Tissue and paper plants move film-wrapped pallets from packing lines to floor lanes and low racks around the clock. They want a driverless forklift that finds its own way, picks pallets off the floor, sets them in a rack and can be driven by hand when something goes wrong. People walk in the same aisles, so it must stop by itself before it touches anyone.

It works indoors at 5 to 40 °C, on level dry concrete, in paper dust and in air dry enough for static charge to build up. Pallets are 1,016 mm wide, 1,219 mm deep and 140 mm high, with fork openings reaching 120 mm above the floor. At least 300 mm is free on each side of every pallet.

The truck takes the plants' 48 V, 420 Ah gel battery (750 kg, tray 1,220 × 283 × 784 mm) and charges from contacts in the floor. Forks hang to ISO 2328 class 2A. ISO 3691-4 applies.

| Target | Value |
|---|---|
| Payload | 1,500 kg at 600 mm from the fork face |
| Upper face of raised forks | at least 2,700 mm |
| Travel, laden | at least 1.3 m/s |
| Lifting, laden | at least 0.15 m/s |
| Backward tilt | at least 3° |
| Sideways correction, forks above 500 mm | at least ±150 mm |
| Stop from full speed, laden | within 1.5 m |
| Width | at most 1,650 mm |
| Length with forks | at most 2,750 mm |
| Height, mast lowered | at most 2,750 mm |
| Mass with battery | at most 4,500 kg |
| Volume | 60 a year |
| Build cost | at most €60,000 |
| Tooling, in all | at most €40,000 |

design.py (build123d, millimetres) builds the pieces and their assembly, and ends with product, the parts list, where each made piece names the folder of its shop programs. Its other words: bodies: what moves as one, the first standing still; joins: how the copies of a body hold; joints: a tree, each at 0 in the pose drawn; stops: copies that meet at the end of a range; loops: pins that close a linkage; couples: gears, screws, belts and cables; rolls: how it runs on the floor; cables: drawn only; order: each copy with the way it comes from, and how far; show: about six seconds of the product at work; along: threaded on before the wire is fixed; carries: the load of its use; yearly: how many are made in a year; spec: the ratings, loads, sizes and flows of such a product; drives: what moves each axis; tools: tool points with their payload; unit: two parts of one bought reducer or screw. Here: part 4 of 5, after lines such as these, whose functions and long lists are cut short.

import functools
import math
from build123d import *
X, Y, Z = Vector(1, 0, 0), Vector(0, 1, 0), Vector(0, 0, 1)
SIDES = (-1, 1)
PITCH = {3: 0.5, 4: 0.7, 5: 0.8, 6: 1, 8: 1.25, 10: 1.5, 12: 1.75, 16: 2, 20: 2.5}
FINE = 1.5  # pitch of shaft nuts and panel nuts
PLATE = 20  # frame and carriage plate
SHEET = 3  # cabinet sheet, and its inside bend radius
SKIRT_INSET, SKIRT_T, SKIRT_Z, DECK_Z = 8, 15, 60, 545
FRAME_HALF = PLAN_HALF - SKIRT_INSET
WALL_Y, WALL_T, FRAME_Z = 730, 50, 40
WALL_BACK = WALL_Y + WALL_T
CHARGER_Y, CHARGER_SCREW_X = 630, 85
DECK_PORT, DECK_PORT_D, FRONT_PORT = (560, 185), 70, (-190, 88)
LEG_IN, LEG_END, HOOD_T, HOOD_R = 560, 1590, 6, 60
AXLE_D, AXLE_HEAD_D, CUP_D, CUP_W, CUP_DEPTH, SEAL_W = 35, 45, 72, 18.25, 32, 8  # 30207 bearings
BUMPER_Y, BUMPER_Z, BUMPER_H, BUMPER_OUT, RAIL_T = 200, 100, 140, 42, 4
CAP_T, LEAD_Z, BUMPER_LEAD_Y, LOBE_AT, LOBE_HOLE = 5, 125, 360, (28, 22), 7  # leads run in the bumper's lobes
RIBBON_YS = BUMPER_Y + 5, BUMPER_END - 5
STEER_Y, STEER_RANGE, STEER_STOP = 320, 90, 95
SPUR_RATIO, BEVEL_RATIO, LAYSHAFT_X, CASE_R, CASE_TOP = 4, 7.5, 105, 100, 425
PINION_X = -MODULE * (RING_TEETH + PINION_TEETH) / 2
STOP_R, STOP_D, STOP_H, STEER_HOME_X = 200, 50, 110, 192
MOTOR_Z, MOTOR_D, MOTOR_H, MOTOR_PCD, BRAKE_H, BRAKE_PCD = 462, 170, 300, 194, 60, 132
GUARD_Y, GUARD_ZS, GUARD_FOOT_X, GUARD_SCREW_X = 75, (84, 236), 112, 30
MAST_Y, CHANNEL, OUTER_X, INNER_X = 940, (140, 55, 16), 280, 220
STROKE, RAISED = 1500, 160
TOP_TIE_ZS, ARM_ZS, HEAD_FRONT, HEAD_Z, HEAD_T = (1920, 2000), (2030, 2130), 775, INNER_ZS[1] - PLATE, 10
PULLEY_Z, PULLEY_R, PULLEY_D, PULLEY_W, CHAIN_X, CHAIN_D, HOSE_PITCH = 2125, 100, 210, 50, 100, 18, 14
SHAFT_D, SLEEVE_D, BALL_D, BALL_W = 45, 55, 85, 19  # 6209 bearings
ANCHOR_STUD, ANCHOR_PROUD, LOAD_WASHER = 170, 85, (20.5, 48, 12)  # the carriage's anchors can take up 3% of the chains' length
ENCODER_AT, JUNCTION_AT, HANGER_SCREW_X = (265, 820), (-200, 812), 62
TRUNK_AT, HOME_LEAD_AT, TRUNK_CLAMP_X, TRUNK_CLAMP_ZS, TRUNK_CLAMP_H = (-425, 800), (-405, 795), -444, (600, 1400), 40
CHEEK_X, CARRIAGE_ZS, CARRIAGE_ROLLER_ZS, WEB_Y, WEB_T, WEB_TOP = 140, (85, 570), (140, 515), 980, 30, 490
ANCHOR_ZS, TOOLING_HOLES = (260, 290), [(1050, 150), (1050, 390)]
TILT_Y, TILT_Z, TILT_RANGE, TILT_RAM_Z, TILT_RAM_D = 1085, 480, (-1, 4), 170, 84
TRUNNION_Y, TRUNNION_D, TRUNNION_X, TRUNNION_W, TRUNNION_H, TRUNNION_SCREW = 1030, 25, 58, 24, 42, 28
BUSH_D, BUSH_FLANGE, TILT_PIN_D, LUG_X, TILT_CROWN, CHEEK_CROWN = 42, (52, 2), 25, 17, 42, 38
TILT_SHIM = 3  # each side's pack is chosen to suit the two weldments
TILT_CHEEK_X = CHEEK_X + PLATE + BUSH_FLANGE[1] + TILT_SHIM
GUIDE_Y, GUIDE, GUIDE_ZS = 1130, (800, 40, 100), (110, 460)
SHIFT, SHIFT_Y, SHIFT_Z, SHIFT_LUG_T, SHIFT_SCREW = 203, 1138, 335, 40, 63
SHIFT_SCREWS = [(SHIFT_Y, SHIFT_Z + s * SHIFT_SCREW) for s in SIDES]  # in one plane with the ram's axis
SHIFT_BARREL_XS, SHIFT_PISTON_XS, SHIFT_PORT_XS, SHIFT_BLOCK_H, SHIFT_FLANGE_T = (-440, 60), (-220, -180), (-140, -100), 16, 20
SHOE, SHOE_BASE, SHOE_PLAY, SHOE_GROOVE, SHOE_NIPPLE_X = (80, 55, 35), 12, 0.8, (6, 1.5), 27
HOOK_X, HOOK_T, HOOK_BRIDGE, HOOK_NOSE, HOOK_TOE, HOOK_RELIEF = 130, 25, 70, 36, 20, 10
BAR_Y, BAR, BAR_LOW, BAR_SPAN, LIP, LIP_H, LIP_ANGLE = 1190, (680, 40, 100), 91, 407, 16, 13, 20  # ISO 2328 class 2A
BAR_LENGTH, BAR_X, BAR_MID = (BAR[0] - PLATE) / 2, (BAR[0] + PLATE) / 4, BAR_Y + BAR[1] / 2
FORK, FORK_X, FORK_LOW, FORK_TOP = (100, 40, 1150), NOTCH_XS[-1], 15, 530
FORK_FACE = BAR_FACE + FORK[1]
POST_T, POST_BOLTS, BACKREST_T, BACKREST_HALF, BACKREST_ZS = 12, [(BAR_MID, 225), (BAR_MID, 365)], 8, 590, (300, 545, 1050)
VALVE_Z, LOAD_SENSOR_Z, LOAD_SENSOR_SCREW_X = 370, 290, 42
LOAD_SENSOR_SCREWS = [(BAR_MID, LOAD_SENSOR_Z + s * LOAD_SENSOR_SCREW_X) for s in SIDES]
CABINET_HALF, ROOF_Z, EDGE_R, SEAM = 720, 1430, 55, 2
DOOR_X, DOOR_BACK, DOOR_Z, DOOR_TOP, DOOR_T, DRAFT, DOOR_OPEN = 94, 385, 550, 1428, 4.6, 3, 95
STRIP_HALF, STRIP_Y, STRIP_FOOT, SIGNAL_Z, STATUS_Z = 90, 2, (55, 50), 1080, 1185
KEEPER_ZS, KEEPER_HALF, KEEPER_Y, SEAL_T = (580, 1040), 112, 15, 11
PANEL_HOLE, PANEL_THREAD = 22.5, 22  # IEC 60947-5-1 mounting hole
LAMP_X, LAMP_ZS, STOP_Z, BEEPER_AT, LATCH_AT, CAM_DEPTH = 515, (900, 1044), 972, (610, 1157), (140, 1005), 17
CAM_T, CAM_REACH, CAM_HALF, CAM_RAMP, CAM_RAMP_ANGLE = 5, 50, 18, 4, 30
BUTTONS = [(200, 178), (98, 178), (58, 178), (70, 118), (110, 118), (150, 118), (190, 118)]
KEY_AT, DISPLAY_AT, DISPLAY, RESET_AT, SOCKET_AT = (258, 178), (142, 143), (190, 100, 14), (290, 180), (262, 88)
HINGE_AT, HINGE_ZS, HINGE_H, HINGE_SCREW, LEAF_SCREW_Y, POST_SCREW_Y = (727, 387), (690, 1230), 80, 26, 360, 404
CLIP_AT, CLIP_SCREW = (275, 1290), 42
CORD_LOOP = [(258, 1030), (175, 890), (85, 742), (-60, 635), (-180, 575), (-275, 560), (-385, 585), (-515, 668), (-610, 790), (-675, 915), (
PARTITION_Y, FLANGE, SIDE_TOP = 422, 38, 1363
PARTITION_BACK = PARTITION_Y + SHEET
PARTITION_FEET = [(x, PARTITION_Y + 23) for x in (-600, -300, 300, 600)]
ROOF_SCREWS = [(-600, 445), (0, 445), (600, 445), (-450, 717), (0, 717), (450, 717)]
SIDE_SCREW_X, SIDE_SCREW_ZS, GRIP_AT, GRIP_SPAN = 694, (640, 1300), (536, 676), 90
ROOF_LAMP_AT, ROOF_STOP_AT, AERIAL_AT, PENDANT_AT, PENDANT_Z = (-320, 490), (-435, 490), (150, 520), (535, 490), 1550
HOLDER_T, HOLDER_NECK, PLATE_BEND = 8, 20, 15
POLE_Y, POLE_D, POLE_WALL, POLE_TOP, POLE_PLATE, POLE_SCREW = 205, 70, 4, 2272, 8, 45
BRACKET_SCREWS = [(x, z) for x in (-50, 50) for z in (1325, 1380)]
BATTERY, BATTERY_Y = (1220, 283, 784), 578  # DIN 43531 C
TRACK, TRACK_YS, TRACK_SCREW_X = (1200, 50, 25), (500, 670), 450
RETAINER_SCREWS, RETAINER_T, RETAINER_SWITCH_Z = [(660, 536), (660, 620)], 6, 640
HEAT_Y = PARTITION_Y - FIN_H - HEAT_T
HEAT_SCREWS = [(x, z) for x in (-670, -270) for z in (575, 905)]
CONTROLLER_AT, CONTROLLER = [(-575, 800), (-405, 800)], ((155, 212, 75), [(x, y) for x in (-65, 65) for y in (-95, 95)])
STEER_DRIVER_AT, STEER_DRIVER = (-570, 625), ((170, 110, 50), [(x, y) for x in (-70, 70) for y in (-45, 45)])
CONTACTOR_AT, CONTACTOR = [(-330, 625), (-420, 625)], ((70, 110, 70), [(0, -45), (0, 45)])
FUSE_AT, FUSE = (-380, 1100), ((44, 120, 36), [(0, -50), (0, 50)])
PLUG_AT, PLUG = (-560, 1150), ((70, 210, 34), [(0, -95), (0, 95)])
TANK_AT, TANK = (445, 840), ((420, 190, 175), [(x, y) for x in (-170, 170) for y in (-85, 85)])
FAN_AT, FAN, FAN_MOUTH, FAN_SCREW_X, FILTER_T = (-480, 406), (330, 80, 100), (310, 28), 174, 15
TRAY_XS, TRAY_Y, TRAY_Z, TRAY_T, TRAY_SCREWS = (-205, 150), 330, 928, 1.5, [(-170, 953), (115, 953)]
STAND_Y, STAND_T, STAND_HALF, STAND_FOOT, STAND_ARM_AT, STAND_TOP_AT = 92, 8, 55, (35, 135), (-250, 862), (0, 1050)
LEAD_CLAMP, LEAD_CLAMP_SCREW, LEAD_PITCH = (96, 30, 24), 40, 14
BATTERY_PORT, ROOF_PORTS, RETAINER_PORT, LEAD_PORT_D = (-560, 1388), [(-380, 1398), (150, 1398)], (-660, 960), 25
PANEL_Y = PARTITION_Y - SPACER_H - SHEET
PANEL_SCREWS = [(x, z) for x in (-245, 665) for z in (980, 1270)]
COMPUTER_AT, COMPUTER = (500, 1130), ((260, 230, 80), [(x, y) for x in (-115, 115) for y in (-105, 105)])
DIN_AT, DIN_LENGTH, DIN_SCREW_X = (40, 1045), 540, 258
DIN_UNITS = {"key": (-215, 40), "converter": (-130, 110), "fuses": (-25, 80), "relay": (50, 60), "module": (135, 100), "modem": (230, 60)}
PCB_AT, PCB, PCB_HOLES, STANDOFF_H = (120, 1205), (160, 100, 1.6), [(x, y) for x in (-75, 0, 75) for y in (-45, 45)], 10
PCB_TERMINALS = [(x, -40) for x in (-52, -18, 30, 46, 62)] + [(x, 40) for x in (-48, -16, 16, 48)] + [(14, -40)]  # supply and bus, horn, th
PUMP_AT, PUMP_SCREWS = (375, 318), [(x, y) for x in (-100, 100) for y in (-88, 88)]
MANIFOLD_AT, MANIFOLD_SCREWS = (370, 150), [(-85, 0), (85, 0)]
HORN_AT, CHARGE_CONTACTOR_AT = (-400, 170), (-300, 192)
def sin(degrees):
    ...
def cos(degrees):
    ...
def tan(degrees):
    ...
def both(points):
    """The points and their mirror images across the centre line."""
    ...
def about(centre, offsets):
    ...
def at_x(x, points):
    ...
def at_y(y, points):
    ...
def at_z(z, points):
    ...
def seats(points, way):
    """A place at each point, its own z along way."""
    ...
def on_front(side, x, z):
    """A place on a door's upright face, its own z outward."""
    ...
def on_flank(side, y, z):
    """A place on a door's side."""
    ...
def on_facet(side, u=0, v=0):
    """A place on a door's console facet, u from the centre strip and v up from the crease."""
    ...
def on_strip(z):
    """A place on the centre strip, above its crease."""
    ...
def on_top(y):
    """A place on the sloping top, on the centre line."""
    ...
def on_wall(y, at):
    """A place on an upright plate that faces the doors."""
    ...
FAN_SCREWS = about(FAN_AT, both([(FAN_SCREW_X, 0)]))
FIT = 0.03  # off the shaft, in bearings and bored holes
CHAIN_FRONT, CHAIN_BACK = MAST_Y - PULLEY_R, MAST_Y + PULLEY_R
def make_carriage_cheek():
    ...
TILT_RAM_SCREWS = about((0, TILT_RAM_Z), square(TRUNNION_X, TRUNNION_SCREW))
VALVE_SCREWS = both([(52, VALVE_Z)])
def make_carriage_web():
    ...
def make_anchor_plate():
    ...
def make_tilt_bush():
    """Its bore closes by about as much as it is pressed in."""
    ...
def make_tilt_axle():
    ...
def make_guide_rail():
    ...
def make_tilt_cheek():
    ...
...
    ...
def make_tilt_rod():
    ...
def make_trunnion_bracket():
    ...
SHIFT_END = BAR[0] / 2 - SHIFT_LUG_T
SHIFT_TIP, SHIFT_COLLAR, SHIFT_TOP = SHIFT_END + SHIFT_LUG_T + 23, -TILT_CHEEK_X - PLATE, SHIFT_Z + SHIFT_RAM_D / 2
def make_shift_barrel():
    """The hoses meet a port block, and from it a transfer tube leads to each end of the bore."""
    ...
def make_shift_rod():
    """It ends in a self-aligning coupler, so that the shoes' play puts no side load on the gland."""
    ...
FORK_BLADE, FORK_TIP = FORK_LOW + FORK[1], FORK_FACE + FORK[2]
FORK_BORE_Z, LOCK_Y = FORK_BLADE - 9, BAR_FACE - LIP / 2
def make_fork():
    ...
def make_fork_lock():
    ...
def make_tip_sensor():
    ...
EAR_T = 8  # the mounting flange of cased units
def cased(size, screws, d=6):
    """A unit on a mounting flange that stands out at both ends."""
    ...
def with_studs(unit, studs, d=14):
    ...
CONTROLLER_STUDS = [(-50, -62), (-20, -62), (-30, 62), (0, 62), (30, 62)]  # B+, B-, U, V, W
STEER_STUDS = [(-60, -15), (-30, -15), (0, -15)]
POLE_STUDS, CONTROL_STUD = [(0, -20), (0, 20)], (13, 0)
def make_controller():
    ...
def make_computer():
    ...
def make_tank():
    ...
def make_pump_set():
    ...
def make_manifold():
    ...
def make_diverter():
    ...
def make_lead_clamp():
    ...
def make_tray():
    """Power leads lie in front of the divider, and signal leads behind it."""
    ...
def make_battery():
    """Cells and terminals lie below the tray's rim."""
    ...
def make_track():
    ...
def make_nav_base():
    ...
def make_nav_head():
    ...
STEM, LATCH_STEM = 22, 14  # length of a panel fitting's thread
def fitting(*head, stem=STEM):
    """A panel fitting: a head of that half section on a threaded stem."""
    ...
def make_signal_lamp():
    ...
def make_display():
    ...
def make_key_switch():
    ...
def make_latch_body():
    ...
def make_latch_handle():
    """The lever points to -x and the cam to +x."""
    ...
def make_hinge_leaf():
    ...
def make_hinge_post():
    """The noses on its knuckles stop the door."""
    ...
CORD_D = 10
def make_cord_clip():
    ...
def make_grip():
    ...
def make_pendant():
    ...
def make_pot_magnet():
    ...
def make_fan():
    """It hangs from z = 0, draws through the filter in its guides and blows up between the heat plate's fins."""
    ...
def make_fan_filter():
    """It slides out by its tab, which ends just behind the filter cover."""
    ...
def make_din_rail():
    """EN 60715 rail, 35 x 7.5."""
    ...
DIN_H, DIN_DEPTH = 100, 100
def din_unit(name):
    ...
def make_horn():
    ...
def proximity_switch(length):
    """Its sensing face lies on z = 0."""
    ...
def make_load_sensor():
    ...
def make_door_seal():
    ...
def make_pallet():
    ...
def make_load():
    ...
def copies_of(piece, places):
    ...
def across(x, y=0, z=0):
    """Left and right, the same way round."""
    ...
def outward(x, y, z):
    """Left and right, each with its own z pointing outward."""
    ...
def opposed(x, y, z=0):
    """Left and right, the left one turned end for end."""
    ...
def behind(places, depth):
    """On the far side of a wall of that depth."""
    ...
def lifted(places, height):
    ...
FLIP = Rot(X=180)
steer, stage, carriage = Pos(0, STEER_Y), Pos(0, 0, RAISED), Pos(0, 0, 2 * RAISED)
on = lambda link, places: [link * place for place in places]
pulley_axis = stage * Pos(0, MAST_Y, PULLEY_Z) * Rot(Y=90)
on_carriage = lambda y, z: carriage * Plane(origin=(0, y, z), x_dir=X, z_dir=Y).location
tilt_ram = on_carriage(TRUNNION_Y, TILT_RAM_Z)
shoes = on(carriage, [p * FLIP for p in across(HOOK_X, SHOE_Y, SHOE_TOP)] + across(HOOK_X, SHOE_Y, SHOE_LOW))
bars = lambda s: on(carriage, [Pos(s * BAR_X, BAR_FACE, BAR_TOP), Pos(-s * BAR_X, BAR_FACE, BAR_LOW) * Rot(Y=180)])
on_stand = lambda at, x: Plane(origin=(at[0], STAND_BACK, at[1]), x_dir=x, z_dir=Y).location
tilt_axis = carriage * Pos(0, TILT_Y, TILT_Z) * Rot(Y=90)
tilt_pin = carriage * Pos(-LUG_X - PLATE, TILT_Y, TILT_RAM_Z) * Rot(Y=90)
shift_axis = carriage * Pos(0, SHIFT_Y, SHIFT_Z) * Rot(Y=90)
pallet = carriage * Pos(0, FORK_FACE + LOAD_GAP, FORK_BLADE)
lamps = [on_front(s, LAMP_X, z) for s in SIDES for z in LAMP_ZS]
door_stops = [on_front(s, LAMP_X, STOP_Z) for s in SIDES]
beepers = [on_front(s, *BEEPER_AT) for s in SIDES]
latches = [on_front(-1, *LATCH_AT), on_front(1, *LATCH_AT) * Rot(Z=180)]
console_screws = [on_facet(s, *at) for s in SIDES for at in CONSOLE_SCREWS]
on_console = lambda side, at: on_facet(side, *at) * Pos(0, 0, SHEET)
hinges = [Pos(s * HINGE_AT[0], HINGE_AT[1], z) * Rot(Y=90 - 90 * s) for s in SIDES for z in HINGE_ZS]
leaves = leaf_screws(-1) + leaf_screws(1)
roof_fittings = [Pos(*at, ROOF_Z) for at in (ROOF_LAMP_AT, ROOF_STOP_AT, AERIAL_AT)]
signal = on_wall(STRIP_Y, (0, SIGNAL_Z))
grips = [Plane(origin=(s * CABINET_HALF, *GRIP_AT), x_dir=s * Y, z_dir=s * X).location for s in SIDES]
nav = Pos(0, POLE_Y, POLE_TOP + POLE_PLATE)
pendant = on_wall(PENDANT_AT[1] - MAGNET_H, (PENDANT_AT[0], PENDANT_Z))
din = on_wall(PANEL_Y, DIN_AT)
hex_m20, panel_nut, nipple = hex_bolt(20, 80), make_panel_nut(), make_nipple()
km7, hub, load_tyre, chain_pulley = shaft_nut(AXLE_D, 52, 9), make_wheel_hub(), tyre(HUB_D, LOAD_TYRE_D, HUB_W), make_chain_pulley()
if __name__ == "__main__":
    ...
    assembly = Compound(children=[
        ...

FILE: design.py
        pulley_axis * Pos(0, 0, INNER_X) * shaft_nut(SHAFT_D, 65, 10),  # Pulley axle nut-1
        *copies_of(make_carriage_cheek(), on(carriage, across(CHEEK_X + PLATE / 2))),  # Carriage cheek
        carriage * Pos(0, WEB_Y) * make_carriage_web(),  # Carriage web-1
        carriage * Pos(0, 0, ANCHOR_ZS[0]) * make_anchor_plate(),  # Anchor plate-1
        *copies_of(make_carriage_roller(), [carriage * p for z in CARRIAGE_ROLLER_ZS for p in outward(CHEEK_X + PLATE, MAST_Y, z)]),  # Carriage roller
        *copies_of(make_tilt_bush(), on(carriage, outward(CHEEK_X + PLATE, TILT_Y, TILT_Z))),  # Tilt bush
        *copies_of(nipple, on(carriage, across(CHEEK_X + PLATE / 2, TILT_Y, TILT_Z + CHEEK_CROWN)) + [shoe * Pos(SHOE_NIPPLE_X, 0) * FLIP for shoe in shoes]),  # Grease nipple
        tilt_ram * make_tilt_barrel(),  # Tilt barrel-1
        tilt_ram * make_tilt_rod(),  # Tilt rod-1
        *copies_of(make_trunnion_bracket(), on(tilt_ram, across(TRUNNION_X))),  # Trunnion bracket
        *copies_of(cap_screw(10, 60), on(carriage, seats(at_y(WEB_FACE + TRUNNION_H, TILT_RAM_SCREWS), Y))),  # Tilt barrel screw
        on_carriage(WEB_FACE, VALVE_Z) * make_diverter(),  # Diverter valve-1
        *copies_of(cap_screw(8, 25), on(carriage, seats(at_y(WEB_FACE + EAR_T, VALVE_SCREWS), Y))),  # Diverter screw
        *copies_of(make_guide_rail(), [carriage * Pos(0, GUIDE_Y, z) for z in GUIDE_ZS]),  # Guide rail
        *copies_of(make_tilt_cheek(), on(carriage, across(TILT_CHEEK_X + PLATE / 2))),  # Tilt cheek
        *copies_of(make_tilt_lug(), [carriage * Pos(x, TILT_Y, TILT_RAM_Z) for x in (-LUG_X - PLATE, LUG_X)]),  # Tilt lug
        *copies_of(ring(AXLE_D + 0.1, AXLE_HEAD_D, TILT_SHIM), on(carriage, outward(TILT_CHEEK_X - TILT_SHIM, TILT_Y, TILT_Z))),  # Tilt shim
        tilt_axis * Pos(0, 0, -TILT_CHEEK_X - PLATE) * make_tilt_axle(),  # Tilt axle-1
        tilt_axis * Pos(0, 0, TILT_CHEEK_X + PLATE) * km7,  # Tilt axle nut-1
        *copies_of(set_screw(8, 25), on(carriage, across(TILT_CHEEK_X + PLATE / 2, TILT_Y, TILT_Z + (AXLE_D - FIT) / 2 + 25))),  # Axle set screw
        tilt_pin * make_tilt_pin(),  # Tilt pin-1
        tilt_pin * Pos(0, 0, TILT_PIN_GRIP + 0.05) * make_circlip(),  # Circlip-1
        carriage * make_shift_barrel(),  # Shift barrel-1
        shift_axis * make_shift_rod(),  # Shift rod-1
        *copies_of(cap_screw(10, 35), on(carriage, seats(at_x(SHIFT_COLLAR - SHIFT_FLANGE_T, SHIFT_SCREWS), -X))),  # Shift barrel screw
        shift_axis * Pos(0, 0, SHIFT_END + SHIFT_LUG_T) * lock_nut(16),  # Shift rod nut-1
        carriage * make_centre_upright(),  # Centre upright-1
        *copies_of(make_fork_bar(), bars(1)),  # Fork bar
        *copies_of(make_mirrored_fork_bar(), bars(-1)),  # Mirrored fork bar
        *copies_of(make_hook_plate(), on(carriage, across(HOOK_X))),  # Hook plate
        carriage * Pos(-BAR[0] / 2, 0) * make_end_upright(),  # End upright-1
        carriage * Pos(SHIFT_END, 0) * make_shift_lug(),  # Shift lug-1
        *copies_of(make_shoe(), shoes),  # Slide shoe
        *copies_of(cap_screw(8, 80), on(carriage, across(HOOK_X, SHOE_Y, SHOE_TOP + HOOK_BRIDGE))),  # Upper shoe screw
        *copies_of(cap_screw(8, 30), on(carriage, behind(across(HOOK_X, SHOE_Y, SHOE_LOW), HOOK_TOE))),  # Lower shoe screw
        carriage * Pos(PLATE / 2, BAR_MID, LOAD_SENSOR_Z) * Rot(Y=90) * make_load_sensor(),  # Load sensor-1
        *copies_of(cap_screw(6, 20), on(carriage, seats(at_x(PLATE / 2 + EAR_T, LOAD_SENSOR_SCREWS), X))),  # Load sensor screw
        *copies_of(make_fork(), on(carriage, across(FORK_X))),  # Fork
        *copies_of(make_fork_lock(), on(carriage, across(FORK_X, LOCK_Y, FORK_TOP))),  # Fork lock pin
        *copies_of(make_tip_sensor(), on(carriage, seats(both([(FORK_X, FORK_TIP - 2, FORK_BORE_Z)]), -Y))),  # Fork tip sensor
        *copies_of(make_backrest_post(), on(carriage, across((BAR[0] + POST_T) / 2))),  # Backrest post
        carriage * Pos(0, FORK_FACE) * make_backrest(),  # Backrest-1
        *copies_of(hex_bolt(12, 30), [carriage * p for at in POST_BOLTS for p in outward(BAR[0] / 2 + POST_T, *at)]),  # Backrest bolt
        Location() * make_partition(),  # Partition-1
        *copies_of(cap_screw(8, 20), seats(at_z(DECK_Z + SHEET, PARTITION_FEET), Z)),  # Partition screw
        *copies_of(grommet(LEAD_PORT_D, SHEET), seats(at_y(PARTITION_Y, ROOF_PORTS + [RETAINER_PORT]), -Y)),  # Partition grommet
        on_wall(PARTITION_Y, BATTERY_PORT) * make_port_trim(),  # Port trim-1
        *copies_of(clinch_nut(6), seats(at_y(PARTITION_BACK, PARTITION_NUTS), Y) + seats(at_z(ROOF_Z - 2 * SHEET, ROOF_SCREWS[:3]), -Z)),  # Partition nut
        *copies_of(clinch_nut(5), [p for s in SIDES for p in seats(at_x(s * (CABINET_HALF - SHEET), POST_SCREWS), -s * X)]),  # Post nut
        *copies_of(grommet(DECK_PORT_D, PLATE), seats(at_z(DECK_Z, both([DECK_PORT]) + [FRONT_PORT]), Z)),  # Deck grommet
        Pos(0, PARTITION_Y) * make_heat_plate(),  # Heat plate-1
        *copies_of(cap_screw(6, 50), seats(at_y(HEAT_Y, HEAT_SCREWS), -Y)),  # Heat plate screw
        on_wall(HEAT_Y, CONTROLLER_AT[0]) * make_controller(),  # Traction controller-1
        on_wall(HEAT_Y, CONTROLLER_AT[1]) * make_controller(),  # Pump controller-1
        on_wall(HEAT_Y, STEER_DRIVER_AT) * with_studs(STEER_DRIVER, STEER_STUDS),  # Steering controller-1
        *copies_of(with_studs(CONTACTOR, POLE_STUDS), [on_wall(HEAT_Y, at) for at in CONTACTOR_AT]),  # Contactor
        *copies_of(cap_screw(6, 16), seats(at_y(HEAT_Y - EAR_T, HEAT_UNIT_SCREWS), -Y)),  # Controller screw
        on_wall(PARTITION_Y, PLUG_AT) * cased(*PLUG),  # Battery plug-1
        *copies_of(cap_screw(6, 16), seats(at_y(PARTITION_Y - EAR_T, about(PLUG_AT, PLUG[1])), -Y)),  # Plug screw
        on_wall(PARTITION_Y, FUSE_AT) * with_studs(FUSE, [*POLE_STUDS, CONTROL_STUD]),  # Main fuse-1
        *copies_of(cap_screw(6, 16), seats(at_y(PARTITION_Y - EAR_T, about(FUSE_AT, FUSE[1])), -Y)),  # Fuse screw
        Location() * make_tray(),  # Cable tray-1
        *copies_of(cap_screw(6, 10), seats(at_y(PARTITION_Y - TRAY_T, TRAY_SCREWS), -Y)),  # Tray screw
        Location() * make_cable_stand(),  # Cable stand-1
        *copies_of(cap_screw(8, 25), seats(at_z(DECK_Z + STAND_T, both([STAND_FOOT])), Z)),  # Stand screw
        *copies_of(make_lead_clamp(), [on_stand(STAND_ARM_AT, Z), on_stand(STAND_TOP_AT, X)]),  # Lead clamp
        *copies_of(cap_screw(6, 30), seats(at_y(STAND_BACK + LEAD_CLAMP[2], LEAD_CLAMP_SCREWS), Y)),  # Lead clamp screw
        Pos(*FAN_AT, DECK_Z - PLATE) * make_fan(),  # Fan-1
        Pos(*FAN_AT, DECK_Z - PLATE) * make_fan_filter(),  # Fan filter-1
        *copies_of(cap_screw(6, 20), seats(at_z(DECK_Z - PLATE - EAR_T, FAN_SCREWS), -Z)),  # Fan screw
        on_wall(PARTITION_Y, TANK_AT) * make_tank(),  # Oil tank-1
        *copies_of(cap_screw(6, 16), seats(at_y(PARTITION_Y - EAR_T, about(TANK_AT, TANK[1])), -Y)),  # Tank screw
        Pos(0, PANEL_Y) * make_electrical_panel(),  # Electrical panel-1
        *copies_of(make_panel_spacer(), seats(at_y(PARTITION_Y, PANEL_SCREWS), -Y)),  # Panel spacer
        *copies_of(cap_screw(6, 30), seats(at_y(PANEL_Y, PANEL_SCREWS), -Y)),  # Panel screw
        on_wall(PANEL_Y, COMPUTER_AT) * make_computer(),  # Vehicle computer-1
        *copies_of(cap_screw(6, 16), seats(at_y(PANEL_Y - EAR_T, about(COMPUTER_AT, COMPUTER[1])), -Y)),  # Computer screw
        *copies_of(clinch_nut(6), seats(at_y(PANEL_Y + SHEET, about(COMPUTER_AT, COMPUTER[1])), Y)),  # Computer nut
        *copies_of(clinch_nut(5), seats(at_y(PANEL_Y + SHEET, DIN_SCREWS), Y)),  # Mounting rail nut
        din * make_din_rail(),  # Mounting rail-1
        *copies_of(button_screw(5, 8), seats(at_y(PANEL_Y - 1, DIN_SCREWS), -Y)),  # Mounting rail screw
        din * Pos(DIN_UNITS["key"][0], 0) * din_unit("key"),  # Key relay-1
        din * Pos(DIN_UNITS["converter"][0], 0) * din_unit("converter"),  # Converter-1
        din * Pos(DIN_UNITS["fuses"][0], 0) * din_unit("fuses"),  # Fuse terminals-1
        din * Pos(DIN_UNITS["relay"][0], 0) * din_unit("relay"),  # Safety relay-1
        din * Pos(DIN_UNITS["module"][0], 0) * din_unit("module"),  # Input module-1
        din * Pos(DIN_UNITS["modem"][0], 0) * din_unit("modem"),  # Radio modem-1
        *copies_of(make_standoff(), seats(at_y(PANEL_Y, about(PCB_AT, PCB_HOLES)), -Y)),  # Standoff
        on_wall(PANEL_Y - STANDOFF_H, PCB_AT) * make_io_board(),  # Output board-1
        *copies_of(cap_screw(3, 6), seats(at_y(PANEL_Y - STANDOFF_H - PCB[2], about(PCB_AT, PCB_HOLES)), -Y)),  # Board screw
        Pos(*PUMP_AT, DECK_Z) * make_pump_set(),  # Pump set-1
        Pos(*MANIFOLD_AT, DECK_Z) * make_manifold(),  # Valve manifold-1
        Pos(*HORN_AT, DECK_Z) * make_horn(),  # Horn-1
        Pos(*CHARGE_CONTACTOR_AT, DECK_Z) * with_studs(CONTACTOR, POLE_STUDS),  # Charging contactor-1
        *copies_of(cap_screw(6, 20), seats(at_z(DECK_Z + EAR_T, about(CHARGE_CONTACTOR_AT, CONTACTOR[1])), Z)),  # Charging contactor screw
        *copies_of(cap_screw(8, 25), seats(at_z(DECK_Z + EAR_T, about(PUMP_AT, PUMP_SCREWS) + about(MANIFOLD_AT, MANIFOLD_SCREWS) + [HORN_AT]), Z)),  # Deck screw
        *copies_of(make_track(), [Pos(0, y, DECK_Z) for y in TRACK_YS]),  # Roller track
        *copies_of(cap_screw(8, 20), seats(at_z(DECK_Z + 3, both([(TRACK_SCREW_X, y) for y in TRACK_YS])), Z)),  # Track screw
        Pos(0, BATTERY_Y, DECK_Z + TRACK[2]) * make_battery(),  # Battery-1
        *copies_of(make_retainer(), opposed(BATTERY[0] / 2, BATTERY_Y, DECK_Z)),  # Battery retainer
        *copies_of(hex_bolt(10, 25), seats(at_z(DECK_Z + RETAINER_T, both(RETAINER_SCREWS)), Z)),  # Retainer bolt
        outward(BATTERY[0] / 2 + 1, BATTERY_Y, RETAINER_SWITCH_Z)[0] * proximity_switch(40),  # Battery switch-1
        outward(BATTERY[0] / 2 + RETAINER_T, BATTERY_Y, RETAINER_SWITCH_Z)[0] * make_switch_nut(),  # Switch nut-2
        Location() * make_pole_bracket(),  # Pole bracket-1
        *copies_of(button_screw(8, 12), seats(at_y(PARTITION_BACK, BRACKET_SCREWS), Y)),  # Pole bracket screw
        Location() * make_centre_strip(),  # Centre strip-1
        Location() * make_door_keeper(),  # Door keeper-1
        *copies_of(make_door_seal(), across(KEEPER_HALF - 8, KEEPER_Y)),  # Door seal
        *copies_of(cap_screw(8, 20), seats(at_z(DECK_Z + SHEET, both([STRIP_FOOT])), Z)),  # Strip screw
        signal * make_signal_lamp(),  # Signal lamp-1
        on_strip(STATUS_Z) * fitting((14, 0), (14, 12, 6), (0, 12)),  # Status lamp-1
        *copies_of(panel_nut, behind([signal, on_strip(STATUS_Z)], SHEET)),  # Signal lamp nut
        on_top(POLE_Y) * make_pole_foot(),  # Pole foot-1
        on_top(POLE_Y) * Pos(0, 0, -POLE_PLATE - SHEET) * FLIP * grommet(POLE_LEAD_D, 2 * POLE_PLATE + SHEET),  # Pole grommet-1
        Pos(0, POLE_Y, POLE_Z) * make_pole(),  # Pole-1
        Pos(0, POLE_Y, POLE_TOP) * make_scanner_plate(),  # Scanner plate-1
        *copies_of(cap_screw(8, 20), lifted(POLE_SCREWS, POLE_PLATE)),  # Pole screw
        nav * make_nav_base(),  # Navigation scanner base-1
        nav * make_nav_head(),  # Navigation scanner head-1
        *copies_of(cap_screw(6, 20), behind([nav * Pos(*at) for at in NAV_SCREWS], POLE_PLATE)),  # Navigation scanner screw
        Location() * make_roof(),  # Roof-1
        *copies_of(button_screw(6, 12), seats(at_z(ROOF_Z, ROOF_SCREWS), Z)),  # Roof screw

        roof_fittings[0] * fitting((34, 0), (34, 20), (31, 20), (31, 84, 26), (0, 84)),  # Roof lamp-1
        roof_fittings[2] * fitting((45, 0), (45, 22, 14), (0, 22)),  # Aerial-1
        *copies_of(fitting((26, 0), (26, 3), (14, 3), (14, 20), (20, 22), (20, 36, 8), (0, 36)), door_stops + roof_fittings[1:2]),  # Stop button
        *copies_of(panel_nut, behind(roof_fittings, SHEET)),  # Roof nut
        Pos(*PENDANT_AT, ROOF_Z) * make_pendant_holder(),  # Pendant holder-1
        *copies_of(button_screw(5, 16), seats(at_z(ROOF_Z + HOLDER_T, HOLDER_SCREWS), Z)),  # Holder screw
        *copies_of(clinch_nut(5), seats(at_z(ROOF_Z - SHEET, HOLDER_SCREWS), -Z)),  # Holder nut
        pendant * make_pendant(),  # Pendant-1
        pendant * make_pot_magnet(),  # Pendant magnet-1
        Location() * make_left_side(),  # Left side panel-1
        Location() * make_right_side(),  # Right side panel-1
        *copies_of(clinch_nut(6), [p for s in SIDES for y, way in ((PARTITION_BACK + SHEET, Y), (WALL_Y - SHEET, -Y)) for p in seats([(s * SIDE_SCREW_X, y, z) for z in SIDE_SCREW_ZS], way)]),  # Side nut
        *copies_of(make_grip(), grips),  # Panel grip
        *copies_of(button_screw(5, 12), behind([g * Pos(0, s * GRIP_SPAN / 2) for g in grips for s in SIDES], SHEET)),  # Grip screw
        *copies_of(cap_screw(6, 10), seats(at_y(PARTITION_Y, both([(SIDE_SCREW_X, z) for z in SIDE_SCREW_ZS])), -Y)),  # Side front screw
        *copies_of(cap_screw(6, 60), seats(at_y(WALL_BACK, both([(SIDE_SCREW_X, z) for z in SIDE_SCREW_ZS])), Y)),  # Side rear screw
        Location() * make_left_door(),  # Left door-1
        Location() * make_right_door(),  # Right door-1
        on_facet(-1) * make_button_panel(),  # Button panel-1
        on_facet(1) * make_display_panel(),  # Display panel-1
        *copies_of(button_screw(4, 16), lifted(console_screws, SHEET)),  # Console screw
        *copies_of(ring(*WASHER[4]), behind(console_screws, DOOR_T)),  # Console washer
        *copies_of(lock_nut(4), behind(console_screws, DOOR_T + WASHER[4][2])),  # Console nut
        *copies_of(fitting((15, 0), (15, 8, 2), (11, 8), (11, 11, 2), (0, 11)), [on_console(-1, at) for at in BUTTONS] + [on_console(1, RESET_AT)]),  # Push button
        on_console(-1, KEY_AT) * make_key_switch(),  # Key switch-1
        on_console(1, DISPLAY_AT) * make_display(),  # Display-1
        on_console(1, SOCKET_AT) * fitting((14, 0), (14, 16), (9, 24), (0, 24)),  # Pendant socket-1
        *copies_of(panel_nut, behind([on_facet(s, *at) for s in SIDES for at in CONSOLE_FITTINGS[s]], DOOR_T)),  # Console fitting nut
        *copies_of(fitting((32, 0), (32, 7), (29, 7), (29, 24, 15), (0, 24)), lamps),  # Door lamp
        *copies_of(fitting((16, 0), (16, 10, 4), (0, 10)), beepers),  # Beeper
        *copies_of(panel_nut, behind(lamps, DOOR_T + 0.07)),  # Lamp nut
        *copies_of(panel_nut, behind(door_stops, DOOR_T + 0.07)),  # Stop button nut
        *copies_of(panel_nut, behind(beepers, DOOR_T + 0.7)),  # Beeper nut
        *copies_of(make_latch_body(), latches),  # Latch body
        *copies_of(make_latch_handle(), latches),  # Latch handle
        *copies_of(panel_nut, behind(latches, DOOR_T + 0.07)),  # Latch nut
        *copies_of(make_latch_cam(), lifted(latches, -CAM_DEPTH)),  # Latch cam
        *copies_of(ring(5.3, 15, 1.2), behind(latches, CAM_DEPTH + CAM_T)),  # Cam washer
        *copies_of(cap_screw(5, 10), behind(latches, CAM_DEPTH + CAM_T + 1.2)),  # Cam screw
        on_flank(-1, *CLIP_AT) * make_cord_clip(),  # Cord clip-1
        *copies_of(button_screw(5, 16), lifted(CLIP_SCREWS, 3)),  # Clip screw
        *copies_of(ring(*WASHER[5]), behind(CLIP_SCREWS, DOOR_T)),  # Clip washer
        *copies_of(lock_nut(5), behind(CLIP_SCREWS, DOOR_T + WASHER[5][2])),  # Clip nut
        *copies_of(make_hinge_leaf(), hinges),  # Hinge door leaf
        *copies_of(make_hinge_post(), hinges),  # Hinge post leaf
        *copies_of(button_screw(5, 16), lifted(leaves, 3)),  # Leaf screw
        *copies_of(ring(*WASHER[5]), behind(leaves, DOOR_T)),  # Leaf washer
        *copies_of(lock_nut(5), behind(leaves, DOOR_T + WASHER[5][2])),  # Leaf nut
        *copies_of(button_screw(5, 8), [p for s in SIDES for p in seats(at_x(s * (CABINET_HALF + 3), POST_SCREWS), s * X)]),  # Post screw
        pallet * make_pallet(),  # Pallet-1
        pallet * Pos(0, 0, 20) * make_load(),  # Load-1
    ])


def named(text):
    """Copies by name: "Deck" is Deck-1, "Fork-2" itself, and "Rail screw 1:6" the first to the sixth."""
    names = []
    for item in text.split(", "):
        piece, _, run = item.rpartition(" ")
        if ":" in run:
            first, last = map(int, run.split(":"))
            names += [f"{piece}-{k}" for k in range(first, last + 1)]
        else:
            names.append(item if item.rpartition("-")[2].isdigit() else f"{item}-1")
    return names


def made(material, finish, *names):
    return {name: {"folder": name.lower().replace(" ", "_").replace("-", "_"), "material": material, "finish": finish} for name in names}


def standard(size, *names):
    return {name: {"bought": size} for name in names}


def bought(name, finish, kg, *threads, **more):
    return {"bought": name, "finish": finish, "grams": round(kg * 1000), **({"threads": sum(threads, [])} if threads else {}), **more}


def female(points, way, d, depth, pitch=None, male=False):
    return [{"male": male, "d": d, "pitch": pitch or PITCH[d], "from": list(p), "to": list(Vector(p) + way * depth)} for p in points]


def male(start, way, d, length, pitch=None):
    return female([start], way, d, length, pitch, True)


def joined(how, *pairs):
    """Each pair joins copies one to one, or all of the first to a single second."""
    return [[a, b, how] for first, second in pairs for a, b in zip(named(first), named(second) * len(named(first)))]


def put(text, way, travel):
    return {"put": text.split(", ") if text[0] == "@" else named(text), "from": list(way), "travel": travel}


def led(text, *moves):
    """Put in along several straight moves, listed from its place outward."""
    return {"put": text.split(", ") if text[0] == "@" else named(text), "path": [list(move) for move in moves]}


def each(text, ways, travel):
    """One step a copy; the copies share the ways out evenly."""
    names = named(text)
    return [put(name, ways[k * len(ways) // len(names)], travel) for k, name in enumerate(names)]


def group(name, first, *steps):
    return {"group": name, "steps": [{"put": named(first)}, *steps]}


def hinge(name, on, moves, at, axis, **more):
    return {"name": name, "type": "hinge", "on": on, "moves": moves, "at": list(at), "axis": list(axis), **more}


def slide(name, on, moves, at, axis, travel):
    return {"name": name, "type": "slide", "on": on, "moves": moves, "at": list(at), "axis": list(axis), "range": list(travel)}


def normal(place):
    return Plane(place).z_dir


YELLOW, BLACK, ZINC, DARK = "#d4b42e paint", "#2c2c30 paint", "zinc steel", "#202022 plastic"
ORIGIN, OUTWARD = (0, 0, 0), (-X, X)
STEM_THREAD = male(ORIGIN, -Z, PANEL_THREAD, STEM, FINE)
GEARBOX = "AGV wheel gearbox 30:1, spur and bevel stage, oil bath, 1100 N m, 1650 N m in an emergency stop, tapered hub bearings and lip seal"
SLEWING = "sealed four-point slewing bearing 220 x 340"
TRACTION = "induction traction motor 48 V 4 kW, 16 N m at 2460 rpm, 37 N m peak"
BRAKE = "spring-applied brake 24 V 40 W, 40 N m, closing in 50 ms, with latching hand release and its monitor switch"
SPEED_ENCODER = "safety sine-cosine encoder 24 V, 1024 periods, PL d, hollow shaft 12 with keyway"
STEERING = "steering servo motor 48 V 0.8 kW, 2700 rpm, with planetary gearbox 60:1, 145 N m, 190 N m peak, and two-channel multiturn absolute safety encoder, PL d"
LIFT_RAM = "single-acting hydraulic cylinder, rod 45, stroke 1500, 200 bar, with burst valve"
TILT_RAM = "double-acting hydraulic cylinder 70/32, stroke 27, 200 bar, with trunnions, spherical rod eye, holding valve and stroke sensor"
SHIFT_RAM = "double-acting hydraulic cylinder 50/25, stroke 406, 200 bar, with transfer tubes, rod coupler and stroke sensor"
NAVIGATION = "laser navigation scanner 24 V 25 W, its head turned by a brushless motor at 6 turns a second"
TAPERED, BALLS = "tapered roller bearing 30207, 35 x 72 x 18.25", "sealed ball bearing 6209-2RS, 45 x 85 x 19"
LATCH, HINGE = "quarter-turn lever latch with friction spindle, M22", "surface hinge 80 with 95 degree stop"
ROLLER = "combined mast roller 107.7 x 31 with weld-on stub 50, sealed, its side roller set by an eccentric"
INNER_CHANNELS, INNER_LEGS, OUTER_LEGS = "Left inner channel, Right inner channel", "Inner leg plate, Mirrored inner leg plate", "Outer leg plate, Mirrored outer leg plate"
FORK_BARS = "Mirrored fork bar-1, Fork bar 1:2, Mirrored fork bar-2"  # upper left and right, lower left and right
UP = 2 * RAISED


def lifted_by(height):
    """The mast's stroke, with the pulleys that chains and hoses turn on the way."""
    return {"lift": height, **{f"{name} pulley": round(math.degrees(height / PULLEY_R)) for name in ("left", "right", "hose")}}


def load_wheel(k):
    a, b, out = 2 * k - 1, 2 * k, OUTWARD[k - 1]
    return [group(f"load wheel {k}", f"Wheel hub-{k}", put(f"Load tyre-{k}", out, 100), put(f"Bearing cup-{a}, Bearing cone-{a}", out, 40), put(f"Bearing spacer-{k}", -out, 70), put(f"Bearing cup-{b}, Bearing cone-{b}", -out, 40),
                  put(f"Wheel seal-{a}", out, 20), put(f"Wheel seal-{b}", -out, 20), put(f"Wheel spacer-{k}", out, 30)),
            put(f"@load wheel {k}", -Z, 220), put(f"Wheel axle-{k}", -out, 170), put(f"Axle screw-{k}", -out, 160)]


def chain_pulley_steps(k):
    a, b = 2 * k - 1, 2 * k
    return [group(f"chain pulley {k}", f"Chain pulley-{k}", put(f"Pulley bearing outer-{a}, Pulley bearing inner-{a}", X, 30), put(f"Pulley bearing outer-{b}, Pulley bearing inner-{b}", -X, 30)),
            put(f"@chain pulley {k}", Y, 200)]


def door_steps(side):
    k, name = (1, "left door") if side < 0 else (2, "right door")
    facet, front, corner, lock, flank = map(normal, (on_facet(side), on_front(side, LAMP_X, 0), on_front(side, *BEEPER_AT), on_front(side, *LATCH_AT), on_flank(side, 0, 0)))
    four, two = f"{4 * k - 3}:{4 * k}", f"{2 * k - 1}:{2 * k}"
    console, fittings, nuts = ("Button panel", "Push button 1:7, Key switch", "1:8") if side < 0 else ("Display panel", "Push button-8, Display, Pendant socket", "9:11")
    clip = [put("Cord clip", flank, 20), put("Clip screw 1:2", flank, 25), put("Clip washer 1:2", -flank, 15), put("Clip nut 1:2", -flank, 15)] * (side < 0)
    return [group(name, name.capitalize(), put(console, facet, 20), put(f"Console screw {four}", facet, 20), put(f"Console washer {four}", -facet, 15), put(f"Console nut {four}", -facet, 15), put(fittings, facet, 30), put(f"Console fitting nut {nuts}", -facet, 25),
                  put(f"Door lamp {two}, Stop button-{k}", front, 30), put(f"Lamp nut {two}, Stop button nut-{k}", -front, 25), put(f"Beeper-{k}", corner, 30), put(f"Beeper nut-{k}", -corner, 25),
                  put(f"Latch body-{k}, Latch handle-{k}", lock, 40), put(f"Latch nut-{k}", -lock, 35), *clip,
                  *[put(f"Hinge door leaf-{n}, Hinge post leaf-{n}", flank, 20) for n in (2 * k - 1, 2 * k)], put(f"Leaf screw {four}", flank, 25), put(f"Leaf washer {four}", -flank, 15), put(f"Leaf nut {four}", -flank, 15),
                  put(f"Latch cam-{k}", -lock, 15), put(f"Cam washer-{k}", -lock, 15), put(f"Cam screw-{k}", -lock, 20)),
            led(f"@{name}", X * side * 40, Y * -450), put(f"Post screw {four}", side * X, 20)]


# Cables

SLACK = "slack"
RED, RUBBER, ORANGE, GREY = "red rubber", "black rubber", "orange rubber", "grey plastic"


def drawn(d, finish, through):
    return {"d": d, "finish": finish, "through": [[body, [round(v, 1) for v in at], [round(v, 3) for v in way]] for body, at, way in through]}


def corners_of(route):
    """Each point with the body that holds it: the last one named before it, or the chassis."""
    body = "chassis"
    for item in route:
        if isinstance(item, str):
            body = item
        else:
            yield body, Vector(item)


def rounded(d, *route):
    """A run through corners, each bent to 3.5 diameters; those after SLACK hang free."""
    corners = list(corners_of(route))
    ways = [(b - a).normalized() for (_, a), (_, b) in zip(corners, corners[1:])]
    through = [(*corners[0], ways[0])]
    for (body, at), before, after in zip(corners[1:], ways, ways[1:]):
        reach = max(3.5 * d * tan(before.get_angle(after) / 2), 2)
        through += [(body, at - before * reach, before), (body, at + after * reach, after)] * (body != SLACK)
    return through + [(*corners[-1], ways[-1])]


def cable(d, finish, *route):
    return drawn(d, finish, rounded(d, *route))


def reeved(d, finish, x, front, back):
    """Up the mast, over the pulley at x and down to the carriage."""
    arc = [("inner mast", (x, MAST_Y - PULLEY_R * cos(a), PULLEY_Z + RAISED + PULLEY_R * sin(a)), (0, sin(a), cos(a))) for a in range(0, 181, 45)]
    return drawn(d, finish, [*front, *arc, ("carriage", (x, CHAIN_BACK, back + UP), -Z)])


def link(d, finish, start, y, *via):
    """From a terminal that faces the doors, out to y, through places (x, z) there, and in to the terminal given last."""
    *via, end = via
    return cable(d, finish, start, (start[0], y, start[2]), *at_y(y, via), (end[0], y, end[2]), end)


def terminal(at, unit, offset, out=10, wall=HEAT_Y):
    return (at[0] + offset[0], wall - unit[0][2] - out, at[1] + offset[1])


def on_rail(name, dx, y, dz):
    return (DIN_AT[0] + DIN_UNITS[name][0] + dx, y, DIN_AT[1] + dz)


def rising(name, dx, y, z):
    """Out of a rail unit's upper or lower terminals, as far as z."""
    start = on_rail(name, dx, y, math.copysign(DIN_H / 2, z - DIN_AT[1]))
    return [start, (*start[:2], z)]


def facing(name, dx, dz, y):
    """Out of a rail unit's front, as far as y."""
    return [on_rail(name, dx, at, dz) for at in (PANEL_Y - DIN_DEPTH, y)]


def trayed(name, dx, y, layer, x):
    """Down from a rail unit into the tray, and along it as far as x."""
    z = TRAY_Z + 5 + 7 * layer
    return [*rising(name, dx, y, z), (x, y, z)]


def dropped(run, z, y):
    """On from the tray's end, down the partition to z, and forward over the deck as far as y."""
    x, back, _ = run[-1]
    return [*run, (x, back, z), (x, y, z)]


def outlet(k, z):
    """Out of the output board's terminal k, as far as z."""
    u, v = PCB_TERMINALS[k]
    return [(PCB_AT[0] + u, PANEL_Y - STANDOFF_H - 6, at) for at in (PCB_AT[1] + v, z)]


def raised(*points):
    return [(x, y, z + UP) for x, y, z in points]


def stem_end(place, further=0):
    return (place * Pos(0, 0, -STEM - further)).position


def leg_wiring(side):
    """Out through the skirt, along the bumper's upper lobe and through its tail cap. The buffer's switch lies in series with the ribbon."""
    flank = side * FRAME_HALF
    def down(run, z, x):
        """From the tray through the deck's port, and out through the skirt at z."""
        level, y = run[-1][2], DECK_PORT[1] + 7
        return [*run, (side * x, run[-1][1], level), (side * x, y, level), (side * x, y, z), (side * x, BUMPER_LEAD_Y, z)]
    if side < 0:
        thick, thin = dropped(trayed("relay", -22, 394, 1, -252), 574, 284), dropped(trayed("relay", 4, 394, 0, -243), 574, 276)
    else:
        thick, thin = dropped(trayed("relay", 16, 394, 0, 214), 557, 258), dropped(trayed("relay", 24, 387, 0, 206), 557, 250)
    thick, thin = down(thick, LEAD_Z + 3, 584), down(thin, LEAD_Z - 4, 576)
    lobe, low, ribbon = flank + side * LOBE_AT[1], flank + side * 14, flank + side * (RAIL_T + 2.5)
    upper, lower = BUMPER_Z + LOBE_AT[0], BUMPER_Z - LOBE_AT[0]
    return [cable(6, GREY, *thick, (lobe, BUMPER_LEAD_Y, upper), (lobe, LEG_END + 14, upper)),
            cable(4, GREY, *thin, (low, BUMPER_LEAD_Y, LEAD_Z - 4), (low, RIBBON_YS[0] + 40, LEAD_Z - 4), (ribbon, RIBBON_YS[0] + 10, BUMPER_Z + 8)),
            cable(4, GREY, (lobe, LEG_END, lower), (lobe, RIBBON_YS[1] - 20, lower), (ribbon, RIBBON_YS[1] - 40, BUMPER_Z - 8))]


def steered(d, finish, k, approach, *end):
    """Through place k of the stand's top clamp, and in a free arch of 600 to the steered motor."""
    x, y, crown = k * LEAD_PITCH, STAND_BACK + LEAD_CLAMP[2] / 2, STAND_TOP_AT[1] + 110
    return cable(d, finish, *approach, (x, y, approach[-1][2]), (x, y, crown), (x, 225, crown), SLACK, (x, 225, 980), "steering unit", *end)


def along_arm(start, y, k):
    """From the traction controller, out to y and through place k of the clamp on the stand's arm."""
    return [start, (start[0], y, start[2]), (STAND_ARM_AT[0] - 90, STAND_BACK + LEAD_CLAMP[2] / 2, STAND_ARM_AT[1] - k * LEAD_PITCH)]


def door_wiring(side):
    """A harness with a loop at the hinge, and a lead from each fitting to the next."""
    body, x = "left door" if side < 0 else "right door", side * (HINGE_AT[0] - 37)
    row = [on_front(side, LAMP_X, z) for z in sorted((*LAMP_ZS, STOP_Z))] + [on_front(side, *BEEPER_AT)] + [on_facet(side, *at) * Pos(0, 0, SHEET) for at in CONSOLE_FITTINGS[side]]
    harness = cable(10, GREY, *rising("fuses", 12 * side, 335, 1150), (side * 300, 295, 1150), (x, 295, 1260), (x, 365, 1220), (x, 365, 1150), SLACK, (x, 365, 1080), (x - side * 30, 350, 950), body,
                    (x, 240, 945), (x - side * 70, 170, 900), stem_end(row[0], 70), stem_end(row[0]))
    return [harness] + [cable(4, GREY, body, stem_end(a), stem_end(a, 20), stem_end(b, 20), stem_end(b)) for a, b in zip(row, row[1:])]


def pendant_cord():
    """From its socket in a loop across the doors, through the clip and over the roof."""
    off = lambda place, out: (place * Pos(0, 0, out)).position
    front = lambda points: [off(on_front(math.copysign(1, x), abs(x), z), 14) for x, z in points]
    socket, roof, (x, y) = on_facet(1, *SOCKET_AT), ROOF_Z + CORD_D / 2 + 1, (PENDANT_AT[0], PENDANT_AT[1] - 32)
    corners = list(corners_of([
        "right door", off(socket, 27), off(socket * Pos(-4, -18), 62), off(socket * Pos(-20, -75), 72), *front(CORD_LOOP[:2]), "chassis", *front(CORD_LOOP[2:-3]), "left door", *front(CORD_LOOP[-3:]),
        *[off(on_flank(-1, CLIP_AT[0], CLIP_AT[1] + dz), 14) for dz in (-80, -36, 36, 70)], off(on_flank(-1, CLIP_AT[0] + 20, DOOR_TOP - 20), 4), (-670, 330, roof + 2),
        "chassis", (-570, 390, roof), (-400, 408, roof), (0, 408, roof), (x - 200, 412, roof), (x - 110, 428, roof + 1), (x - 50, y - 12, roof + 7), (x - 14, y - 3, roof + 22), (x, y, PENDANT_Z - 60)]))
    ways = [(b - a).normalized() for (_, a), (_, b) in zip(corners, corners[1:])]
    return drawn(CORD_D, RUBBER, [(*corner, (before + after).normalized()) for corner, before, after in zip(corners, [normal(socket), *ways], [*ways, Z])])


TRACTION_AT, PUMP_DRIVER_AT = CONTROLLER_AT
TRACTION_STUDS, PUMP_STUDS = ([terminal(at, CONTROLLER, stud) for stud in CONTROLLER_STUDS] for at in CONTROLLER_AT)
STEERING_STUDS = [terminal(STEER_DRIVER_AT, STEER_DRIVER, stud) for stud in STEER_STUDS]
FUSE_OUT, FUSE_IN, FUSE_CONTROL = (terminal(FUSE_AT, FUSE, stud, wall=PARTITION_Y) for stud in (*POLE_STUDS, CONTROL_STUD))
(FIRST_OUT, FIRST_IN), (SECOND_IN, SECOND_OUT) = ([terminal(at, CONTACTOR, stud) for stud in POLE_STUDS] for at in CONTACTOR_AT)
CHARGE_OUT, CHARGE_IN = at_z(DECK_Z + CONTACTOR[0][2] + 10, about(CHARGE_CONTACTOR_AT, POLE_STUDS))
MINUS_X, PLUS_X, PLUG_Y, PLUG_LOW, PLUG_TOP = BATTERY_PORT[0] - 20, BATTERY_PORT[0] + 20, 398, PLUG_AT[1] - 85, PLUG_AT[1] + 85
MOTOR_TOP, DIVERTER_TOP, RISER_Z, BATTERY_TOP = MOTOR_Z + MOTOR_H, VALVE_Z + 40, TOP_TIE_ZS[1], DECK_Z + TRACK[2] + BATTERY[2]
WASHER_LEAD_Z, TILT_HEAD_TOP = TOP_TIE_ZS[0] - LOAD_WASHER[2] / 2, TILT_RAM_Z + TILT_HEAD

POWER = [
    *[cable(12, finish, (x, BATTERY_Y - 12, BATTERY_TOP - 8), (x, 490, BATTERY_PORT[1]), (x, PLUG_Y, BATTERY_PORT[1]), (x, PLUG_Y, PLUG_TOP)) for x, finish in ((PLUS_X, RED), (MINUS_X, RUBBER))],
    cable(12, RED, (PLUS_X, PLUG_Y, PLUG_LOW), (PLUS_X, PLUG_Y, 1000), (-470, 325, 1000), (FUSE_IN[0] - 25, 325, FUSE_IN[2]), FUSE_IN),
    cable(12, RUBBER, (MINUS_X, PLUG_Y, PLUG_LOW), (MINUS_X, PLUG_Y, 1005), (-645, 250, 960), (-645, 250, 810), (TRACTION_STUDS[1][0], 250, TRACTION_STUDS[1][2]), TRACTION_STUDS[1]),
    cable(12, RED, FUSE_OUT, (FUSE_OUT[0], 320, FUSE_OUT[2]), (-305, 255, 960), (-305, 255, 730), (FIRST_IN[0], 255, FIRST_IN[2]), FIRST_IN),
    cable(12, RED, FIRST_OUT, SECOND_IN),
    link(12, RED, SECOND_OUT, 254, PUMP_STUDS[0]),
    link(12, RED, PUMP_STUDS[0], 228, (PUMP_STUDS[0][0], 824), (TRACTION_STUDS[0][0], 824), TRACTION_STUDS[0]),
    link(12, RUBBER, PUMP_STUDS[1], 208, TRACTION_STUDS[1]),
    link(6, RED, TRACTION_STUDS[0], 270, STEERING_STUDS[0]),
    link(6, RUBBER, TRACTION_STUDS[1], 270, STEERING_STUDS[1]),
    *[steered(10, ORANGE, k, along_arm(stud, 245 - 12 * k, k), (28 * k, STEER_Y - 99, 800), (28 * k, STEER_Y - 99, MOTOR_TOP - 22)) for k, stud in zip((-1, 0, 1), TRACTION_STUDS[:1:-1])],
    *[cable(10, ORANGE, stud, (stud[0], 258, stud[2]), (stud[0], 258, TRAY_Z + 7), (stud[0], 350 + 12 * k, TRAY_Z + 7), (186, 350 + 12 * k, TRAY_Z + 7), (186, 350 + 12 * k, 860), (186, PUMP_AT[1] + 28 * k, 740),
            (186, PUMP_AT[1] + 28 * k, 670), (PUMP_AT[0] - 150, PUMP_AT[1] + 28 * k, 670)) for k, stud in zip((1, 0, -1), PUMP_STUDS[2:])],
    link(10, ORANGE, STEERING_STUDS[2], 185, (-540, 690), (PINION_X, STEER_Y - 58, GEARMOTOR_Z + 243)),
    cable(10, RED, FIRST_IN, (-310, 268, 668), (*CHARGE_IN[:2], 668), CHARGE_IN),
    cable(10, RED, CHARGE_OUT, (*CHARGE_OUT[:2], 665), (-207, 90, 665), (-207, 90, 300), (-240, 200, 300), (-240, CHARGER_Y, 300), (-15, CHARGER_Y, 300), (-15, CHARGER_Y, SKIRT_Z)),
    cable(10, RUBBER, PUMP_STUDS[1], (PUMP_STUDS[1][0], 240, PUMP_STUDS[1][2]), (-300, 215, 700), (-178, 100, 670), (-178, 100, 320), (-240, 200, 320), (-240, CHARGER_Y, 320), (15, CHARGER_Y, 320), (15, CHARGER_Y, SKIRT_Z)),
    # Control fuse, key relay and converter
    cable(6, RED, FUSE_CONTROL, (FUSE_CONTROL[0], 350, FUSE_CONTROL[2]), (-320, 345, 1125), *rising("key", -8, 345, 1125)[::-1]),
    cable(6, RED, *rising("key", 0, 335, 968), *rising("converter", -30, 335, 968)[::-1]),
    cable(6, RUBBER, *trayed("converter", -10, 374, 1, -290), (-290, 288, 975), (-290, 288, 760), (PUMP_STUDS[1][0] + 40, 272, PUMP_STUDS[1][2]), PUMP_STUDS[1]),
    cable(4, RED, *trayed("key", 0, 374, 2, -315), (-315, 280, 965), (-315, 280, 830), (-345, 280, 806), terminal(PUMP_DRIVER_AT, CONTROLLER, (60, 6))),
]

SIGNALS = [
    # 24 V and the bus, from unit to unit
    *[cable(6, GREY, *rising(a, u, 335, 968), *rising(b, v, 335, 968)[::-1]) for a, u, b, v in (("converter", 35, "fuses", -25), ("fuses", 20, "relay", -10), ("relay", 10, "module", -30), ("module", 35, "modem", -10))],
    cable(4, GREY, *rising("key", 10, 360, 1112), *rising("fuses", -34, 360, 1112)[::-1]),
    cable(6, GREY, *rising("modem", 15, 375, 968), (345, 375, 968), (345, 375, 1060), (COMPUTER_AT[0] - 130, 375, 1060)),
    cable(6, GREY, *rising("fuses", -25, 383, 1125), *outlet(0, 1125)[::-1]),
    cable(6, GREY, *trayed("module", -40, 374, 0, -280), (-280, 374, 870), (-280, 274, 830), (-357, 274, 795), terminal(PUMP_DRIVER_AT, CONTROLLER, (48, -5))),
    link(6, GREY, terminal(PUMP_DRIVER_AT, CONTROLLER, (32, 2)), 272, terminal(TRACTION_AT, CONTROLLER, (62, 2))),
    link(6, GREY, terminal(TRACTION_AT, CONTROLLER, (45, -12)), 272, terminal(STEER_DRIVER_AT, STEER_DRIVER, (55, 0), 0)),
    cable(4, GREY, terminal(PUMP_DRIVER_AT, CONTROLLER, (62, -14)), (-343, 280, 784), (-270, 302, 700), (-245, 215, 650), (-245, 215, 600), (CHARGE_CONTACTOR_AT[0] + CONTACTOR[0][0] / 2, 215, 600)),
    # Brake and encoder of the steered motor
    steered(5, GREY, 2, [*facing("relay", 0, -20, 200), (90, 112, 990)], (48, 228, 800), (48, 228, 778), (35, 253, 778)),
    steered(5, GREY, -2, [*facing("relay", -20, 10, 280), (-90, 280, 1055), (-90, 112, 990)], (-28, 235, 880), (-28, 235, 842), (-9, STEER_Y - 28, 842)),
    cable(5, GREY, *facing("relay", -20, -5, 280), (-250, 280, 1040), (-300, 225, 1040), (-522, 225, 990), (-522, 276, 890), (-543, 276, 804), terminal(TRACTION_AT, CONTROLLER, (32, 4))),
    # Steering encoder and switch, and the battery's switch
    cable(5, GREY, *facing("relay", -20, -20, 280), (PINION_X, 280, 1025), (PINION_X, STEER_Y - 15, 920), (PINION_X, STEER_Y - 15, GEARMOTOR_Z + 355)),
    cable(4, GREY, (STEER_HOME_X, STEER_Y, CASE_TOP + 118), (STEER_HOME_X, STEER_Y, 580), (STEER_HOME_X, 378, 580), on_rail("module", 17, 378, -DIN_H / 2)),
    cable(4, GREY, (-657, BATTERY_Y, RETAINER_SWITCH_Z), (-690, BATTERY_Y, RETAINER_SWITCH_Z), (-690, BATTERY_Y, 930), (RETAINER_PORT[0], 470, RETAINER_PORT[1]), (RETAINER_PORT[0], 381, RETAINER_PORT[1]),
          (-600, 381, TRAY_Z + 5), *trayed("module", -30, 381, 0, 0)[1::-1]),
    # The stop circuit: both contactors with their mirror contacts, the controllers' enable, the valves' loop, and what trips it
    cable(5, GREY, *trayed("relay", 8, 387, 0, -243), (-243, 387, 700), (-272, 345, 680), (-272, 345, 625), (CONTACTOR_AT[0][0] + CONTACTOR[0][0] / 2, 345, 625)),
    cable(5, GREY, *[(at[0] + s * CONTACTOR[0][0] / 2, 345, 625) for at, s in zip(CONTACTOR_AT, SIDES)]),
    cable(5, GREY, *trayed("relay", -4, 381, 3, -355), (-355, 290, 954), (-355, 272, 830), (-368, 272, 784), terminal(PUMP_DRIVER_AT, CONTROLLER, (37, -16))),
    cable(5, GREY, *rising("relay", 8, 383, 1116), *outlet(9, 1116)[::-1]),
    cable(6, GREY, *dropped(trayed("relay", -14, 387, 1, -252), 584, 66), (-190, 66, 584), (-190, 66, 340), (0, GUARD_Y, 300), (0, GUARD_Y, GUARD_ZS[1])),
    cable(5, GREY, *rising("relay", 0, 355, 1140), (-300, 355, 1140), (-386, 355, 1250), (-386, 355, 1398), (-386, 440, 1398), (ROOF_STOP_AT[0] + 8, ROOF_STOP_AT[1] - 8, ROOF_Z - 18)),
    *leg_wiring(-1),
    *leg_wiring(1),
    # Outputs
    *[cable(5, GREY, *outlet(2 + k, 1126 + 7 * k), (312 + 7 * k, 383, 1126 + 7 * k), (312 + 7 * k, 383, 1015), (370 + 7 * k, 330, 925), (370 + 7 * k, 235, 925), (MANIFOLD_AT[0] + dx, MANIFOLD_AT[1], 860), (MANIFOLD_AT[0] + dx, MANIFOLD_AT[1], DECK_Z + 170))
      for k, dx in enumerate((-46, 0, 46))],
    cable(5, GREY, *outlet(1, 1143), (60, 372, 1143), (20, 372, 1132), (-270, 372, 1132), *dropped([(-270, 414, 1010), (-245, 414, 935)], 549, 261), (-370, 261, 549), (HORN_AT[0], 275, 605), (HORN_AT[0], 250, 605)),
    cable(4, GREY, *outlet(5, 1298), (-278, 383, 1298), *dropped([(-278, 414, 1010), (-252, 414, 935)], 549, 268), (-538, 268, 549), (-538, 200, 560), (-538, 200, 470), (-538, FAN_AT[1] + 22 - FAN[1], 470)),
    cable(5, GREY, *outlet(6, 1320), (-374, 383, 1320), (-374, 383, 1398), (-374, 440, 1398), (ROOF_LAMP_AT[0] - 8, ROOF_LAMP_AT[1] - 8, ROOF_Z - 18)),
    cable(4, GREY, *outlet(7, 1285), (60, 150, 1285), (0, 62, 1190), (0, 62, SIGNAL_Z), (0, STRIP_Y + STEM, SIGNAL_Z)),
    cable(4, GREY, (0, STRIP_Y + STEM, SIGNAL_Z + 6), (0, 45, SIGNAL_Z + 6), stem_end(on_strip(STATUS_Z), 16), stem_end(on_strip(STATUS_Z))),
    cable(6, GREY, *outlet(8, 1290), (outlet(8, 0)[0][0], 335, 1290), (45, 345, 1200), *rising("fuses", 30, 345, 1150)[::-1]),
    # Navigation and radio
    cable(8, GREY, (400, 360, COMPUTER_AT[1] + 95), (400, 360, 1335), (0, POLE_Y, 1335), (0, POLE_Y, POLE_TOP + POLE_PLATE)),
    cable(5, RUBBER, *rising("modem", 0, 350, 1398), (AERIAL_AT[0], 370, 1398), (AERIAL_AT[0], 440, 1398), (AERIAL_AT[0], AERIAL_AT[1] - 11, ROOF_Z - 18)),
    *door_wiring(-1),
    *door_wiring(1),
    pendant_cord(),
    # Mast and carriage
    cable(12, RUBBER, *rising("fuses", 10, 388, 952), *dropped([(-60, 404, TRAY_Z + 12), (-248, 404, TRAY_Z + 8)], 561, 297), (-470, 297, 561), (-556, 297, 590), (-556, 203, 590), (-556, 203, 360), (-505, 690, 360), (-505, 800, 360), (*TRUNK_AT, 420), (*TRUNK_AT, 1790), (JUNCTION_AT[0] - 50, JUNCTION_AT[1], 1790)),
